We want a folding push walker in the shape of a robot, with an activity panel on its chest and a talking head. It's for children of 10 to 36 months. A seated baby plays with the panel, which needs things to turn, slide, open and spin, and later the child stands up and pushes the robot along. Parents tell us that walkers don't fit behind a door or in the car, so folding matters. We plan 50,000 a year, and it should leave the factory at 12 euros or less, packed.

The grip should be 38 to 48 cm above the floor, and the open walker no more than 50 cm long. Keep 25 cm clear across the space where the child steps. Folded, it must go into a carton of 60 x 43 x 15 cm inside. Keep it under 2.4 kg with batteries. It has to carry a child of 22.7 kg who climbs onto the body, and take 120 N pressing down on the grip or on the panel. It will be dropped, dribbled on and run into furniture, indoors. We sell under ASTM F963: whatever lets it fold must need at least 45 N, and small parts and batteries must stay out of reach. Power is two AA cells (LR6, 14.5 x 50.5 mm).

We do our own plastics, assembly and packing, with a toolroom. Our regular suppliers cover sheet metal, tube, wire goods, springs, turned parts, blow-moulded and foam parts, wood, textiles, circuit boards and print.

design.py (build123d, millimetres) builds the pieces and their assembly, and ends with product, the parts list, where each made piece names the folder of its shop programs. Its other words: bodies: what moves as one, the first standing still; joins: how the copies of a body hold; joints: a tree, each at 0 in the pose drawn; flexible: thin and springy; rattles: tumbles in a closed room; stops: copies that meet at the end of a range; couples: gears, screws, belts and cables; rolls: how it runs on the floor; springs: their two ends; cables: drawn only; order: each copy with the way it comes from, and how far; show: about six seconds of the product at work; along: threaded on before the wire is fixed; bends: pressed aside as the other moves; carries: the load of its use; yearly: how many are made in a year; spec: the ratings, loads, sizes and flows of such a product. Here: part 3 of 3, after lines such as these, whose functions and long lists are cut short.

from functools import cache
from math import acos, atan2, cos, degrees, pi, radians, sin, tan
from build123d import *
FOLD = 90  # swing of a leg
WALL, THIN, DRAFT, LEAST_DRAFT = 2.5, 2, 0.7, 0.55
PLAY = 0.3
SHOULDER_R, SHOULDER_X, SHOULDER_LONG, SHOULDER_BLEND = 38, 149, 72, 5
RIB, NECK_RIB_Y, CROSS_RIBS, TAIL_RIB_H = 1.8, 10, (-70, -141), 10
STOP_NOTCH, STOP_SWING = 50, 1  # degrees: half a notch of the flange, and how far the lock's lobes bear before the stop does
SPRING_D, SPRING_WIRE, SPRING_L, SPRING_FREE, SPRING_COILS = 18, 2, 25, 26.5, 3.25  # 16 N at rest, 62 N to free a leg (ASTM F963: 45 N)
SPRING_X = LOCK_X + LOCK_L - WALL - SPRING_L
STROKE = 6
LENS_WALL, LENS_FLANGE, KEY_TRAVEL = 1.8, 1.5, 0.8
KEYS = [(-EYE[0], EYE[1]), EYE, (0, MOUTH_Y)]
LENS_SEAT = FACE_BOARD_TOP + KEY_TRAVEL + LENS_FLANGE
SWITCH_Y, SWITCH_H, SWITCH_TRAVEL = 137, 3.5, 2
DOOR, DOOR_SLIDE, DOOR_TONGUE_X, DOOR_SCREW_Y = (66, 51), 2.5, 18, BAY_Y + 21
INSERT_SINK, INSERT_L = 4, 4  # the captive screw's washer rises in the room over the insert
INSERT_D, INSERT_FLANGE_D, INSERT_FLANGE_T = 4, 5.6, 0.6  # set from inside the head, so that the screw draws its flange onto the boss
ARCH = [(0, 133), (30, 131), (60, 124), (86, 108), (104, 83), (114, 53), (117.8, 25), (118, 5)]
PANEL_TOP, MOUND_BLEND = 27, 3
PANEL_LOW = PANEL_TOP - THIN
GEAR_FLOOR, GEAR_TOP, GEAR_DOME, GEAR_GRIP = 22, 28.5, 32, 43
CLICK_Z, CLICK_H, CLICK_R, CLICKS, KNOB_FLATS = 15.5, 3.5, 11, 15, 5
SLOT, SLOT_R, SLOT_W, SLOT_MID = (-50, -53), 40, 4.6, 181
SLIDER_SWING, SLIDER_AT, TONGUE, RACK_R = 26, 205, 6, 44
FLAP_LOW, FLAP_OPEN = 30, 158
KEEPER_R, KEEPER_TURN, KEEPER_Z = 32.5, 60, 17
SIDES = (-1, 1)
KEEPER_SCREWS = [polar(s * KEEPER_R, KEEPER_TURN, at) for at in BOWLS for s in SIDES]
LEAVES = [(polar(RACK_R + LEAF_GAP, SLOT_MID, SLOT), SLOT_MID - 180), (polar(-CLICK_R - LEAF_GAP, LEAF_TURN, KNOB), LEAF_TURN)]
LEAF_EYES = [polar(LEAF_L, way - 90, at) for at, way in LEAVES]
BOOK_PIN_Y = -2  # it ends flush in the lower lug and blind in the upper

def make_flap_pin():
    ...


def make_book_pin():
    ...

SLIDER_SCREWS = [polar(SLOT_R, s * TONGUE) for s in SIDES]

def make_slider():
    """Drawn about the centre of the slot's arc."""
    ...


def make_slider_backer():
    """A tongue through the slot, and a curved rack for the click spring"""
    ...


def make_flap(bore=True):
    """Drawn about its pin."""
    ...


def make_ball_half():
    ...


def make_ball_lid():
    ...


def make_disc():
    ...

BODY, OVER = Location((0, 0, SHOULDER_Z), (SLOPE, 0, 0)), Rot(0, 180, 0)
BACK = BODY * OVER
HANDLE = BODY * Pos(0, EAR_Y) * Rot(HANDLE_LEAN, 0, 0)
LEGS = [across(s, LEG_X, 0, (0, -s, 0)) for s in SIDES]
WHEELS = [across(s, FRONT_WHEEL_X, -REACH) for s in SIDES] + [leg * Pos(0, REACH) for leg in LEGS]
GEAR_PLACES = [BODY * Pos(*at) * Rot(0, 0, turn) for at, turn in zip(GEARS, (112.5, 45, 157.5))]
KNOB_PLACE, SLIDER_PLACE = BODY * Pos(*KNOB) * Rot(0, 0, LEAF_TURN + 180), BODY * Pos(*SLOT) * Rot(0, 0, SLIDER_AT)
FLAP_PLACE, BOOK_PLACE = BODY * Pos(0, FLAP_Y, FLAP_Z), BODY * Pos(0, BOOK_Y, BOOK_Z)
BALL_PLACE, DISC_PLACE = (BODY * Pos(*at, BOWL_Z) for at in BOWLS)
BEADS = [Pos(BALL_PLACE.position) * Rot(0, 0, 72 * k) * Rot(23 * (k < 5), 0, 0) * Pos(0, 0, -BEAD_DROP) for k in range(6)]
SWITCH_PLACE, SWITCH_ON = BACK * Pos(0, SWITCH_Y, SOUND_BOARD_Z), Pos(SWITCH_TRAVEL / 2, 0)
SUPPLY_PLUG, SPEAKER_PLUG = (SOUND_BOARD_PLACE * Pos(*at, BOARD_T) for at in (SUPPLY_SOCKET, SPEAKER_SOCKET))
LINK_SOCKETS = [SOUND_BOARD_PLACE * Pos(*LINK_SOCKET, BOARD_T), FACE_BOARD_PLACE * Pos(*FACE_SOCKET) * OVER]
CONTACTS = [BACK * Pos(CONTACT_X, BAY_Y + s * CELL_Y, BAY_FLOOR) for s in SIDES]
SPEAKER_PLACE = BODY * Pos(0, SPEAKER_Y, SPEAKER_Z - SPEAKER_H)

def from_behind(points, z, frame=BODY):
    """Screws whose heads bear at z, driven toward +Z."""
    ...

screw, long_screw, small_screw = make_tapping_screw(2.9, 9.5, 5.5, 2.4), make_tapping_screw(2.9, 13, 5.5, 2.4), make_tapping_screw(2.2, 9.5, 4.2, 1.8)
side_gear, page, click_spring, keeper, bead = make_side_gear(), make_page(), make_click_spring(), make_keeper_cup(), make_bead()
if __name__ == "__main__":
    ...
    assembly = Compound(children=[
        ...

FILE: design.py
        *[BODY * Pos(*at, CLICK_Z) * Rot(0, 0, way) * click_spring for at, way in LEAVES],  # Click spring
        *[at * small_screw for at in from_behind(LEAF_EYES, CLICK_Z)],  # Click screw
        SLIDER_PLACE * make_slider(),  # Slider-1
        SLIDER_PLACE * make_slider_backer(),  # Slider backer-1
        *[at * small_screw for at in from_behind(SLIDER_SCREWS, PANEL_LOW - PLAY - THIN, SLIDER_PLACE)],  # Slider screw
        FLAP_PLACE * make_flap(),  # Flap-1
        FLAP_PLACE * Rot(0, 90, 0) * make_flap_pin(),  # Flap pin-1
        BOOK_PLACE * page,  # Yellow page-1
        BOOK_PLACE * Rot(0, 0, 180) * page,  # Green page-1
        BOOK_PLACE * Pos(0, BOOK_PIN_Y) * Rot(90, 0, 0) * make_book_pin(),  # Book pin-1
        BALL_PLACE * Rot(0, 90, 0) * make_ball_half(),  # Ball half-1
        BALL_PLACE * Rot(0, -90, 0) * make_ball_lid(),  # Ball lid-1
        *[at * bead for at in BEADS[0::3]],  # Blue bead
        *[at * bead for at in BEADS[1::3]],  # Yellow bead
        *[at * bead for at in BEADS[2::3]],  # Red bead
        DISC_PLACE * make_disc(),  # Disc-1
        *[at * keeper for at in (BALL_PLACE, DISC_PLACE)],  # Keeper cup
        *[at * screw for at in from_behind(KEEPER_SCREWS, KEEPER_Z - THIN)],  # Keeper screw
    ])


# ---------------------------------------------------------------- Product


def point(frame, x=0, y=0, z=0):
    return [round(v, 3) for v in (frame * Pos(x, y, z)).position]


def way(frame, x=0, y=0, z=1):
    return [round(v, 6) for v in (frame * Pos(x, y, z)).position - frame.position]


def copies(name, first, last=None):
    return [f"{name}-{k}" for k in range(first, (last or first) + 1)]


def put(names, direction=None, travel=40):
    return {"put": [names] if isinstance(names, str) else names} | ({"from": direction, "travel": travel} if direction else {})


def made(folder, material, finish, **more):
    return {"folder": folder, "material": material, "finish": finish, **more}


def hinge(name, frame, axis, on="frame", **more):
    return {"name": name, "type": "hinge", "on": on, "moves": name, "at": point(frame), "axis": way(frame, *axis), **more}


def slide(name, frame, axis, travel, **more):
    return {"name": name, "type": "slide", "on": "frame", "moves": name, "at": point(frame), "axis": way(frame, *axis), "range": [0, travel], **more}


def lead(colour, *stations):
    """A 28 AWG wire through (frame, point, direction) stations."""
    return {"d": 1, "finish": f"{colour} plastic", "through": [["frame", point(f, *at), way(f, *to)] for f, at, to in stations]}


def pole(ways, k):
    """Where wire k leaves a plug."""
    return 2 * k - ways + 1, 0, 8


WHITE, GREY, PINK, GREEN, BLUE, YELLOW = (f"{c} plastic" for c in ("#f1f1f4", "#aeab9b", "#ee1d5e", "#92d050", "#2fc9cf", "#efe062"))
POM, NATURAL, SCREW = "acetal (POM)", "#e9e6dc plastic", {"bought": "TAPPING 2.9x9.5", "finish": "zinc steel"}
X, Y, Z, DOWN = (1, 0, 0), (0, 1, 0), (0, 0, 1), (0, 0, -1)
FRONT, BEHIND = way(BODY), way(BACK)
HANDS, WHEEL_NAMES = ("left", "right"), ("front left wheel", "front right wheel", "rear left wheel", "rear right wheel")
KEY_NAMES, KEY_CAPS = ("left eye", "right eye", "mouth"), ("Eye-1", "Eye-2", "Mouth-1")
BEAD_NAMES = [f"{colour} bead-{k}" for colour in ("Blue", "Yellow", "Red") for k in (1, 2)]
GEAR_NAMES = ("green gear", "orange gear", "blue gear")
SPEAKER_LOOP = [(14, 150, 2, X), (48, 150, 2, X), (53, 150, -3, DOWN), (48, 150, -8, (-1, 0, 0)), (30, 152, -7, (-1, 0, 0))]
LINK_LOOP = [(143, -5, (0, -1, 0)), (62, -5, (0, -1, 0)), (55.5, 1.5, Z), (62, 8, Y), (93, 8, Y)]
SWITCH = "slide switch SS12D00G3, 0.5 A 50 V"


def wheel_steps(k):
    inward = way(WHEELS[k - 1], *DOWN)
    return {"group": f"wheel {k}", "steps": [put(f"Wheel outer-{k}"), put(f"Wheel inner-{k}", inward), put(copies("Wheel screw", 3 * k - 2, 3 * k), inward)]}


def leg_steps(k):
    outward, inward = way(LEGS[k - 1]), way(LEGS[k - 1], *DOWN)
    return {"group": f"leg {k}", "steps": [
        put(f"Leg outer-{k}"), put(f"Shoulder hub-{k}", inward), put(copies("Hub screw", 4 * k - 3, 4 * k), outward), put(f"Button-{k}", outward),
        put(f"Lock piece-{k}", inward, 60), put(f"Button screw-{k}", inward, 70), put(f"Lock spring-{k}", inward),
        put(f"Rear pin-{k}", inward), put(f"@wheel {k + 2}", inward, 60), put(f"Leg inner-{k}", inward, 70), put(copies("Leg screw", 5 * k - 4, 5 * k), inward)]}


product = {
    "name": "Robot push walker",
    "yearly": 50000,
    "pieces": {
        "Torso front": made("torso_front", "PP", WHITE),
        "Torso back": made("torso_back", "PP", WHITE),
        "Leg outer": made("leg_outer", "PP", GREY),
        "Leg inner": made("leg_inner", "PP", GREY),
        "Shoulder hub": made("shoulder_hub", POM, NATURAL),
        "Lock piece": made("lock_piece", POM, NATURAL),
        "Lock spring": made("lock_spring", "stainless steel 304", "stainless steel"),
        "Button": made("button", "ABS", WHITE),
        "Wheel outer": made("wheel_outer", "PP", "#1b1a19 plastic"),
        "Wheel inner": made("wheel_inner", "PP", "#1b1a19 plastic"),
        "Hub cap": made("hub_cap", "PP", WHITE),
        "Front axle": made("front_axle", "mild steel S235", "zinc steel"),
        "Rear pin": made("rear_pin", "cold-heading steel C10C", "zinc steel"),
        "Head front": made("head_front", "ABS", GREY),
        "Head back": made("head_back", "ABS", GREY),
        "Mask": made("mask", "ABS", WHITE),
        "Grille": made("grille", "ABS", WHITE),
        "Eye": made("eye", "PC", "#0b7fb8 plastic"),  # tinted and translucent, like the mouth
        "Mouth": made("mouth", "PC", "#b4b838 plastic"),
        "Speaker clamp": made("speaker_clamp", "ABS", GREY),
        "Battery door": made("battery_door", "ABS", GREY),
        "Switch cap": made("switch_cap", "ABS", WHITE),
        "Face board": made("face_board", "FR4", "green"),
        "Sound board": made("sound_board", "FR4", "green"),
        "Handle half": made("handle_half", "PP", WHITE),
        "Handle back": made("handle_back", "PP", WHITE),
        "Ear lock": made("ear_lock", POM, GREY),
        "Panel": made("panel", "ABS", GREY),
        "Green gear": made("side_gear", "ABS", GREEN),
        "Blue gear": made("side_gear", "ABS", BLUE),
        "Orange gear": made("middle_gear", "ABS", "#fba52b plastic"),
        "Knob": made("knob", "ABS", "#5b2c91 plastic"),
        "Click wheel": made("click_wheel", "ABS", WHITE),
        "Click spring": made("click_spring", POM, NATURAL, flexible=True),
        "Slider": made("slider", "ABS", PINK),
        "Slider backer": made("slider_backer", "ABS", "#1b1a19 plastic"),
        "Flap": made("flap", "ABS", PINK),
        "Flap pin": made("flap_pin", "cold-heading steel C10C", "zinc steel"),
        "Yellow page": made("page", "ABS", YELLOW),
        "Green page": made("page", "ABS", "#a9dc78 plastic"),
        "Book pin": made("book_pin", "cold-heading steel C10C", "zinc steel"),
        "Ball half": made("ball_half", "PC", "clear"),
        "Ball lid": made("ball_lid", "PC", "clear"),
        "Disc": made("disc", "ABS", "#25aed0 plastic"),
        "Keeper cup": made("keeper_cup", "ABS", WHITE),
        **{f"{name} screw": SCREW for name in ("Torso", "Wheel", "Leg", "Hub", "Button", "Head", "Mask", "Face board", "Speaker", "Panel", "Keeper")},
        **{f"{name} screw": SCREW | {"bought": "TAPPING 2.9x13"} for name in ("Shoulder", "Neck", "Handle")},
        "Click screw": SCREW | {"bought": "TAPPING 2.2x9.5"},
        "Slider screw": SCREW | {"bought": "TAPPING 2.2x9.5"},
        "Sound board screw": SCREW | {"bought": "TAPPING 2.2x6.5"},
        "Spindle screw": {"bought": "washer-head tapping screw 2.9 x 8, head 9", "material": "steel", "finish": "zinc steel", "grams": 1,
                          "threads": [{"male": True, "d": 2.9, "pitch": -1.3, "from": [0, 0, 0], "to": [0, 0, -8]}]},
        "Door screw": {"bought": "ISO7045 M3x10"},
        "Insert": {"bought": "flanged heat-set insert M3 x 4, knurl 4.6, flange 5.6 x 0.6", "material": "brass", "finish": "brass", "grams": 0.3,
                   "threads": [{"male": False, "d": 3, "pitch": 0.5, "from": [0, 0, 0], "to": [0, 0, -INSERT_L - INSERT_FLANGE_T]}]},
        "Retaining washer": {"bought": "polyamide retaining washer M3, 5 x 0.5", "material": "PA6", "finish": NATURAL, "grams": 0.01},  # keeps the screw in the door
        "Washer": {"bought": "ISO7089 M6"},
        "Push nut": {"bought": "push-on shaft clip 6 mm", "material": "spring steel", "finish": "zinc steel", "grams": 0.3, "flexible": True},
        **{f"{name} bead": {"bought": "rattle bead 6 mm", "material": "PS", "finish": finish, "grams": 0.12, "rattles": True}
           for name, finish in (("Blue", "#2a8fd0 plastic"), ("Yellow", YELLOW), ("Red", "#e5482f plastic"))},
        "Cell": {"bought": "CELL AA"},
        **{f"{name} contact": {"bought": f"AA battery contact, {kind}", "material": "spring steel", "finish": "nickel", "grams": grams, "flexible": True}
           for name, kind, grams in (("Plus", "stud with solder tag", 0.6), ("Minus", "9 mm coil spring with solder tag", 0.7), ("Bridge", "stud and 9 mm coil spring", 1.2))},
        "Speaker": {"bought": "speaker 29 mm 8 ohm 0.5 W", "material": "steel", "finish": "black plastic", "grams": 6},
        "Key pad": {"bought": "silicone key switch pad 9 mm with carbon contact, 1.6 N", "material": "silicone", "finish": "grey rubber", "grams": 0.2},
        "Switch body": {"bought": SWITCH, "material": "PA6", "finish": "steel", "grams": 0.3},
        "Switch lever": {"bought": SWITCH, "material": "PA6", "finish": "black plastic", "grams": 0.05},
        "Socket": {"bought": "JST PH socket B2B-PH-K, 2 A", "material": "PA6", "finish": NATURAL, "grams": 0.15},
        "Plug": {"bought": "JST PH plug PHR-2, 2 A", "material": "PA6", "finish": NATURAL, "grams": 0.15},
        "Speaker socket": {"bought": "JST PH socket B3B-PH-K, 2 A", "material": "PA6", "finish": NATURAL, "grams": 0.2},
        "Speaker plug": {"bought": "JST PH plug PHR-3, 2 A", "material": "PA6", "finish": NATURAL, "grams": 0.2},
        "Link socket": {"bought": "JST PH socket B6B-PH-K, 2 A", "material": "PA6", "finish": NATURAL, "grams": 0.4},
        "Link plug": {"bought": "JST PH plug PHR-6, 2 A", "material": "PA6", "finish": NATURAL, "grams": 0.4},
    },
    "bodies": {
        "frame": ["Torso front-1"],
        **{f"{side} leg": [f"{n}-{k}" for n in ("Leg outer", "Leg inner", "Rear pin", "Shoulder hub")] + copies("Leg screw", 5 * k - 4, 5 * k) + copies("Hub screw", 4 * k - 3, 4 * k) for k, side in enumerate(HANDS, 1)},
        **{f"{side} lock": [f"{n}-{k}" for n in ("Lock piece", "Button", "Button screw")] for k, side in enumerate(HANDS, 1)},
        **{name: [f"Wheel outer-{k}", f"Wheel inner-{k}", *copies("Wheel screw", 3 * k - 2, 3 * k), *copies("Hub cap", k) * (k < 3)] for k, name in enumerate(WHEEL_NAMES, 1)},
        **{name: [f"{name.capitalize()}-1", f"Spindle screw-{k}"] for k, name in enumerate(GEAR_NAMES, 1)},
        **{name: [cap] for name, cap in zip(KEY_NAMES, KEY_CAPS)},
        "knob": ["Knob-1", "Click wheel-1", "Spindle screw-4"],
        "slider": ["Slider-1", "Slider backer-1", *copies("Slider screw", 1, 2)],
        "flap": ["Flap-1"],
        "yellow page": ["Yellow page-1"],
        "green page": ["Green page-1"],
        "ball": ["Ball half-1", "Ball lid-1", *BEAD_NAMES],
        "disc": ["Disc-1"],
        "power switch": ["Switch lever-1", "Switch cap-1"],
    },
    "joins": [
        ["Ball half-1", "Ball lid-1", "weld"],  # ultrasonic
        ["Flap pin-1", "Panel-1", "press"],  # both pins are knurled where they lie in one lug
        ["Book pin-1", "Panel-1", "press"],
        ["Insert-1", "Head back-1", "press"],  # knurled and set in hot
        ["Retaining washer-1", "Door screw-1", "press"],  # the screw cuts its way through
        *([name, "Sound board-1", "solder"] for name in ("Switch body-1", "Socket-1", "Speaker socket-1")),
        ["Plug-1", "Socket-1", "press"],  # the plugs have friction latches
        ["Speaker plug-1", "Speaker socket-1", "press"],
        *([f"{name} contact-1", "Head back-1", "press"] for name in ("Plus", "Minus", "Bridge")),  # by their barbs
        *([f"Key pad-{k}", "Face board-1", "press"] for k in (1, 2, 3)),
        *(join for k in (1, 2) for join in (
            [f"Hub cap-{k}", f"Wheel outer-{k}", "snap"],
            [f"Ear lock-{k}", "Head front-1", "snap"],
            [f"Ear lock-{k}", "Head back-1", "snap"],
            [f"Ear lock-{k}", "Handle half-1", "press"],
            [f"Ear lock-{k}", "Handle back-1", "press"],
            [f"Rear pin-{k}", f"Leg outer-{k}", "press"],
            [f"Rear pin-{k}", f"Leg inner-{k}", "press"],
            [f"Push nut-{k}", "Front axle-1", "clamp"],
            [f"Link socket-{k}", ("Sound board-1", "Face board-1")[k - 1], "solder"],
            [f"Link plug-{k}", f"Link socket-{k}", "press"])),
    ],
    "joints": [
        *(slide(f"{side} lock", LEGS[k - 1], DOWN, STROKE) for k, side in enumerate(HANDS, 1)),
        *(hinge(f"{side} leg", BODY * Pos(s * SHOULDER_X, 0), X, range=[-FOLD - STOP_SWING, STOP_SWING], after={f"{side} lock": STROKE}, holds_by=[f"Lock piece-{k}", f"Shoulder hub-{k}"], lifted=True)
          for k, (side, s) in enumerate(zip(HANDS, SIDES), 1)),
        *(hinge(name, Pos(at.position), X, on) for name, at, on in zip(WHEEL_NAMES, WHEELS, ("frame", "frame", "left leg", "right leg"))),
        *(hinge(name, at * Pos(0, 0, GEAR_FLOOR), Z) for name, at in zip(GEAR_NAMES, GEAR_PLACES)),
        hinge("knob", KNOB_PLACE * Pos(0, 0, PANEL_LOW), Z, holds_by=["Click spring-2", "Click wheel-1"]),
        hinge("slider", SLIDER_PLACE * Pos(0, 0, PANEL_LOW), Z, range=[SLOT_MID - SLIDER_SWING - SLIDER_AT, SLOT_MID + SLIDER_SWING - SLIDER_AT], holds_by=["Click spring-1", "Slider backer-1"]),
        hinge("flap", FLAP_PLACE, (-1, 0, 0), range=[0, FLAP_OPEN], holds_by="hand"),
        hinge("yellow page", BOOK_PLACE, Y, range=[0, 180], holds_by="hand"),
        hinge("green page", BOOK_PLACE, (0, -1, 0), range=[0, 180], holds_by="hand"),
        hinge("ball", BALL_PLACE, X),
        hinge("disc", DISC_PLACE, X),
        *(slide(name, BODY * Pos(*at, LENS_SEAT), DOWN, KEY_TRAVEL, holds_by="hand") for name, at in zip(KEY_NAMES, KEYS)),  # the silicone pads return them
        slide("power switch", SWITCH_PLACE, (-1, 0, 0), SWITCH_TRAVEL, holds_by=["Switch lever-1", "Switch body-1"]),
    ],
    "stops": [
        *({"joint": f"{side} {joint}", "at": at, "between": [f"{a}-{k}", b if b[-1].isdigit() else f"{b}-{k}"]} for k, side in enumerate(HANDS, 1) for joint, at, a, b in (
            ("leg", STOP_SWING, "Shoulder hub", "Torso front-1"), ("leg", -FOLD - STOP_SWING, "Shoulder hub", "Torso back-1"), ("lock", 0, "Lock piece", "Shoulder hub"), ("lock", STROKE, "Button", "Leg outer"))),
        *({"joint": name, "at": at, "between": [cap, other]} for name, cap in zip(KEY_NAMES, KEY_CAPS) for at, other in ((0, "Mask-1"), (KEY_TRAVEL, "Face board-1"))),
        *({"joint": "power switch", "at": at, "between": ["Switch lever-1", "Switch body-1"]} for at in (0, SWITCH_TRAVEL)),
    ],
    "couples": [{"follows": f"{colour} gear", "drive": "orange gear", "ratio": -1, "between": [f"{colour.capitalize()} gear-1", "Orange gear-1"]} for colour in ("green", "blue")],
    "springs": [{"copy": f"Lock spring-{k}", "from": ["frame", point(BODY, s * SPRING_X)], "to": [f"{side} lock", point(BODY, s * (SPRING_X + SPRING_L))]} for k, (side, s) in enumerate(zip(HANDS, SIDES), 1)],
    "bends": [["Click spring-1", "Slider backer-1"], ["Click spring-2", "Click wheel-1"], *([f"Key pad-{k}", cap] for k, cap in enumerate(KEY_CAPS, 1))],
    "rolls": {"along": [0, -1, 0], "wheels": [[name, f"Wheel outer-{k}", f"Wheel inner-{k}"] for k, name in enumerate(WHEEL_NAMES, 1)]},
    # Main rail: 3 V from two AA cells, 0.42 A at the peaks, through a 0.5 A resettable fuse and the slide switch on the sound board.
    # Lamp rail: 5 V, 34 mA, from a step-up converter on the sound board, which holds it until the cells are spent.
    # The voice chip drives, by a transistor each, the speaker and the three LEDs of the face board (about 10 mA each).
    # The cells have a two-way plug and the speaker a three-way one with its middle way empty, so that they can't be swapped.
    # The six-way lead carries the LEDs' plus and return, the keys' common and the three keys. There are no motors.
    # The leads to the face and the speaker lie in loops, so that the head can be opened before they are unplugged.
    "cables": [
        *(lead(colour, (CONTACTS[k], (0.2, 0, -6), DOWN), (BODY, (-27 + 3 * k, 128, 1 + 2 * k), Y), (SUPPLY_PLUG, pole(2, k), DOWN)) for k, colour in enumerate(("red", "black"))),
        *(lead("yellow", (SPEAKER_PLACE, (3 * s, -10.5, 1.4), DOWN), *((BODY, (x, y + s, z), to) for x, y, z, to in SPEAKER_LOOP), (SPEAKER_PLUG, pole(3, 2 * k), DOWN)) for k, s in enumerate(SIDES)),
        *(lead("grey", (LINK_SOCKETS[0], pole(6, k), Z), *((BODY, (pole(6, k)[0], y, z), to) for y, z, to in LINK_LOOP), (LINK_SOCKETS[1], pole(6, 5 - k), DOWN)) for k in range(6)),
    ],
    "order": [
        *(wheel_steps(k) for k in (1, 2, 3, 4)),
        *(leg_steps(k) for k in (1, 2)),
        {"group": "handle", "steps": [put("Handle half-1"), put("Handle back-1", way(HANDLE, *DOWN)), put(copies("Handle screw", 1, 6), way(HANDLE, *DOWN))]},
        {"group": "ball", "steps": [put("Ball half-1"), put(BEAD_NAMES, [-1, 0, 0]), put("Ball lid-1", [-1, 0, 0])]},
        {"group": "panel", "steps": [
            put("Panel-1"), put("Orange gear-1", FRONT), put(["Green gear-1", "Blue gear-1", "Knob-1", "Slider-1"], FRONT),
            put(["Click wheel-1", "Slider backer-1"], BEHIND), put(copies("Spindle screw", 1, 4) + copies("Slider screw", 1, 2), BEHIND),
            put(copies("Click spring", 1, 2), BEHIND), put(copies("Click screw", 1, 2), BEHIND),
            put(["Flap-1", "Yellow page-1"], FRONT), put("Green page-1", FRONT), put("Flap pin-1", [1, 0, 0], 150), put("Book pin-1", way(BODY, 0, -1, 0), 90),
            put("@ball", BEHIND, 50), put("Disc-1", BEHIND), put(copies("Keeper cup", 1, 2), BEHIND), put(copies("Keeper screw", 1, 4), BEHIND)]},
        {"group": "face board", "steps": [put("Face board-1"), put("Link socket-2", BEHIND), put(copies("Key pad", 1, 3), FRONT)]},
        {"group": "face", "steps": [put("Mask-1"), put(list(KEY_CAPS), BEHIND), put("@face board", BEHIND), put(copies("Face board screw", 1, 4), BEHIND), put("Link plug-2", BEHIND)]},
        {"group": "sound board", "steps": [put("Sound board-1"), put(["Socket-1", "Speaker socket-1", "Link socket-1"], FRONT), put(["Switch body-1", "Switch lever-1"], BEHIND), put("Switch cap-1", BEHIND)]},
        {"group": "head back", "steps": [
            put("Head back-1"), put(["Plus contact-1", "Minus contact-1", "Bridge contact-1"], BEHIND), put("Insert-1", FRONT),
            put("@sound board", FRONT), put(copies("Sound board screw", 1, 2), FRONT), put(["Plug-1", "Speaker plug-1", "Link plug-1"], FRONT)]},
        {"group": "head", "steps": [
            put("Head front-1"), put("@face", FRONT), put(copies("Mask screw", 1, 4), BEHIND), put("Grille-1", FRONT), put("Speaker-1", BEHIND),
            put("Speaker clamp-1", BEHIND), put(copies("Speaker screw", 1, 2), BEHIND), put("@head back", BEHIND), put(copies("Head screw", 1, 4), BEHIND, 50)]},
        put("Torso front-1"), put("@panel", FRONT), put(copies("Panel screw", 1, 6), BEHIND),
        put("@head", BEHIND, 80), put("@leg 1", BEHIND, 80), put("@leg 2", BEHIND, 80), put("Front axle-1", BEHIND),
        put("Torso back-1", BEHIND, 50), put(copies("Torso screw", 1, 6) + copies("Shoulder screw", 1, 6) + copies("Neck screw", 1, 2), BEHIND, 50),
        *(put(name, [s, 0, 0], 50) for k, s in enumerate(SIDES, 1) for name in (f"Washer-{k}", f"@wheel {k}", f"Washer-{k + 2}", f"Push nut-{k}", f"Hub cap-{k}")),
        put("@handle", way(HANDLE, *Y), 100), put("Ear lock-1", [-1, 0, 0], 70), put("Ear lock-2", [1, 0, 0], 70),
        put(copies("Head screw", 5, 8), BEHIND, 50), put(copies("Handle screw", 7, 10), way(HANDLE, *DOWN)),
        put([*copies("Cell", 1, 2), "Retaining washer-1"], BEHIND), {"put": ["Battery door-1"], "path": [way(BODY, 0, DOOR_SLIDE, 0), way(BACK, 0, 0, 30)]}, put("Door screw-1", BEHIND),
    ],
    "show": [
        {"move": {"roll": 300, "orange gear": 360, "ball": 540, "disc": 720}, "seconds": 2, "steady": True},
        {"move": {"flap": 130, "yellow page": 180, "slider": -48, "knob": 168, **dict.fromkeys(KEY_NAMES, KEY_TRAVEL)}, "light": True, "seconds": 1},
        {"move": {"flap": 0, "yellow page": 0, "slider": 0, **dict.fromkeys(KEY_NAMES, 0), "left lock": STROKE, "right lock": STROKE}, "seconds": 0.8},
        {"move": {"left leg": -FOLD, "right leg": -FOLD}, "seconds": 1.2},
        {"move": {"left leg": 0, "right leg": 0}, "seconds": 1.2},
        {"move": {"left lock": 0, "right lock": 0}, "seconds": 0.3},
    ],
    "carries": [{"on": ["Torso front-1"], "newtons": 223}],  # a child of 22.7 kg
    "spec": {
        "grams": 1946,
        "size": [386, None, None],
        "volts": 3,
        "loads": [
            {"on": "Handle half-1", "newtons": 120, "way": [0, 0, -1], "at": point(HANDLE, *ARCH[0])},  # a toddler's whole weight on the grip
            {"on": "Panel-1", "newtons": 120, "way": BEHIND, "at": point(BODY, 0, CROSS_RIBS[1], PANEL_TOP)},  # and on the panel
        ],
    },
}
